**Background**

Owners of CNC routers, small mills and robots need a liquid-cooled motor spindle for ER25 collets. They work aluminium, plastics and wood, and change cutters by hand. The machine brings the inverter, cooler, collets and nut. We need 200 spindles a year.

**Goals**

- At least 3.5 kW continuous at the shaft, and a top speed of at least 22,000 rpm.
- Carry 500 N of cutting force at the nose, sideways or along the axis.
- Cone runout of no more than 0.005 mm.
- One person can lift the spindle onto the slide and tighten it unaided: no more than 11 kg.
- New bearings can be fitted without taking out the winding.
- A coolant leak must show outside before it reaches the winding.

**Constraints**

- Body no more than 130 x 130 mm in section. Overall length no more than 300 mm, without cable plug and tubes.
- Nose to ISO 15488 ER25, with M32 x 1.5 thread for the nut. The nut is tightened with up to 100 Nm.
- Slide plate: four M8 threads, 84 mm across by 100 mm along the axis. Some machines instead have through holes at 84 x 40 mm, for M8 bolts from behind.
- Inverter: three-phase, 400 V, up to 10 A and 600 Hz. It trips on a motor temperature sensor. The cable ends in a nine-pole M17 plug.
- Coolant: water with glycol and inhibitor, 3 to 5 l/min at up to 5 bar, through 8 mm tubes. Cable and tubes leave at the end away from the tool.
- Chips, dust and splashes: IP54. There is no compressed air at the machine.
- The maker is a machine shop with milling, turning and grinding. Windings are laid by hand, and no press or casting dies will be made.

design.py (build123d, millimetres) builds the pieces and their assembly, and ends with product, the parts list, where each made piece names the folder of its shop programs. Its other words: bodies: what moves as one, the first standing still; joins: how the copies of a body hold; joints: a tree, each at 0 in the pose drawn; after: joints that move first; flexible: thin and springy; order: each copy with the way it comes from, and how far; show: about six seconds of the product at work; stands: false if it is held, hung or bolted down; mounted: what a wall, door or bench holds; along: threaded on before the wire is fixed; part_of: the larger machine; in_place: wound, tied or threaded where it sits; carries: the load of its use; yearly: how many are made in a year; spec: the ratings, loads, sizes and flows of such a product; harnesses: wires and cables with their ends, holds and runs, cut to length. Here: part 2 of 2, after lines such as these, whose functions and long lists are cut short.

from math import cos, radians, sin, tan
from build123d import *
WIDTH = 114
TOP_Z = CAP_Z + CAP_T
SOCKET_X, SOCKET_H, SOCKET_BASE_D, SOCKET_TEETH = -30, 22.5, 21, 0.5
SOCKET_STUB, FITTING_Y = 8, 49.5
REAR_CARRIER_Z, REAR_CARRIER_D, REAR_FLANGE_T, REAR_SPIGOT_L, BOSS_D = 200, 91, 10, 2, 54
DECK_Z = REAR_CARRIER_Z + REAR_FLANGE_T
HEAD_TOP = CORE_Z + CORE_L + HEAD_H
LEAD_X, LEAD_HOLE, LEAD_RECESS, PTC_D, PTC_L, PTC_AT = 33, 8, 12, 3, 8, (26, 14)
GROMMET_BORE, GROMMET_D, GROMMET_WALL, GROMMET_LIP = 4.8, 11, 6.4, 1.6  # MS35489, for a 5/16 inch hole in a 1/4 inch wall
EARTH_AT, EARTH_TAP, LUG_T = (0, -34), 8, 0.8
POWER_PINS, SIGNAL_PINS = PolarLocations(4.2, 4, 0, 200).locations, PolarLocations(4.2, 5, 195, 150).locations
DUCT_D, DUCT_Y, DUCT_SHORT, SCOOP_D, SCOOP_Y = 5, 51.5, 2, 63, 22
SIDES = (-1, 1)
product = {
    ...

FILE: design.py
    "harnesses": [{
        # Motor and thermistor leads come with the stator, and pass the grommet as the rear carrier goes on
        "name": "Motor leads", "after": "Earth screw-1",
        "ends": {
            "motor": {"on": "Winding-1", "by": "lead", "at": [LEAD_X - 1, 0, HEAD_TOP], "out": [0, 0, 1], "row": [0, 1, 0], "pitch": 2},
            "ptc": {"on": "Thermistor-1", "by": "lead", "at": [*PTC_AT, HEAD_TOP + 1], "out": [0, 0, 1], "row": [1, 0, 0], "pitch": 1.2},
            # The earth goes on through the bare carrier's screwed joints to sleeve and housing; the receptacle's shell earths the cap
            "earth": {"on": "Earth screw-1", "by": "ring M4", "at": [*EARTH_AT, DECK_Z], "out": [1, 0, 0], "row": [0, 0, 1]},
            "socket": {"on": "Receptacle-1", "by": "ferrule", "at": [SOCKET_X, 0, TOP_Z - SOCKET_STUB], "out": [0, 0, -1],
                       "pins": {str(i): [SOCKET_X + p.position.X, p.position.Y, TOP_Z - SOCKET_STUB]
                                for i, p in enumerate(POWER_PINS + SIGNAL_PINS[1::2], 1)}},
        },
        "holds": {"grommet": {"by": "Grommet-1", "at": [LEAD_X, 0, DECK_Z - GROMMET_WALL / 2], "along": [0, 0, 1]},
                  "fork": {"at": [LEAD_X, 0, REAR_CARRIER_Z - 1], "along": [0, 0, 1]}},
        "runs": [["motor", 7.1, "fork"],
                 {"via": ["fork", 7.8, "grommet", 120, [26, 22, 221], [0, 34, 219], [-24, 24, 217], "socket"], "cover": "sleeve"},
                 ["ptc", 24, [30, 8, 195], "fork"],
                 ["earth", 105, [24, -24, 217], [0, -34, 224], [-25, -22, 220], "socket"]],
        "wires": [*[[phase, f"motor.{i}", f"socket.{i}", f"1 mm2 PTFE {colour} 600 V", 8.4]
                    for i, phase, colour in ((1, "U", "brown"), (2, "V", "black"), (3, "W", "grey"))],
                  ["PE", "earth.1", "socket.4", "1 mm2 PTFE green-yellow 600 V"],
                  *[[f"PTC{i}", f"ptc.{i}", f"socket.{4 + i}", "AWG26 PTFE blue 600 V", 0.01] for i in (1, 2)]],
    }],
    "show": [{"move": {"spindle": 2160}, "seconds": 6, "steady": True}],
    "stands": False,
    "mounted": ["Housing-1"],
    "part_of": "CNC milling machine",  # it brings collet, nut, spanners and coolant; its inverter has the fuses and trips on the thermistor
    "carries": [{"on": ["Shaft-1"], "newtons": 500, "way": [0, 0, 1]}],
    "spec": {
        "size": [WIDTH, WIDTH, TOP_Z + SOCKET_H + SOCKET_TEETH], "grams": 9700, "volts": 400, "watts": 4000, "ip": 54,
        "mates": [["Shaft-1", "ER25 chuck"], *[["Cap-1", "G1/8 port", [0, s * FITTING_Y, TOP_Z], [0, 0, 1]] for s in SIDES]],
        "loads": [{"on": "Shaft-1", "newtons": 500, "way": [1, 0, 0], "at": [0, 0, 0]},
                  {"joint": "spindle", "newton_metres": 1.6}, {"in": "Housing-1", "bar": 6}],
        # The water carries glycol and an inhibitor for aluminium
        "flows": [{"of": "water", "bar": 6, "in": [0, -FITTING_Y, TOP_Z + 10], "out": [0, FITTING_Y, TOP_Z + 10], "bore": DUCT_D}],
    },
}
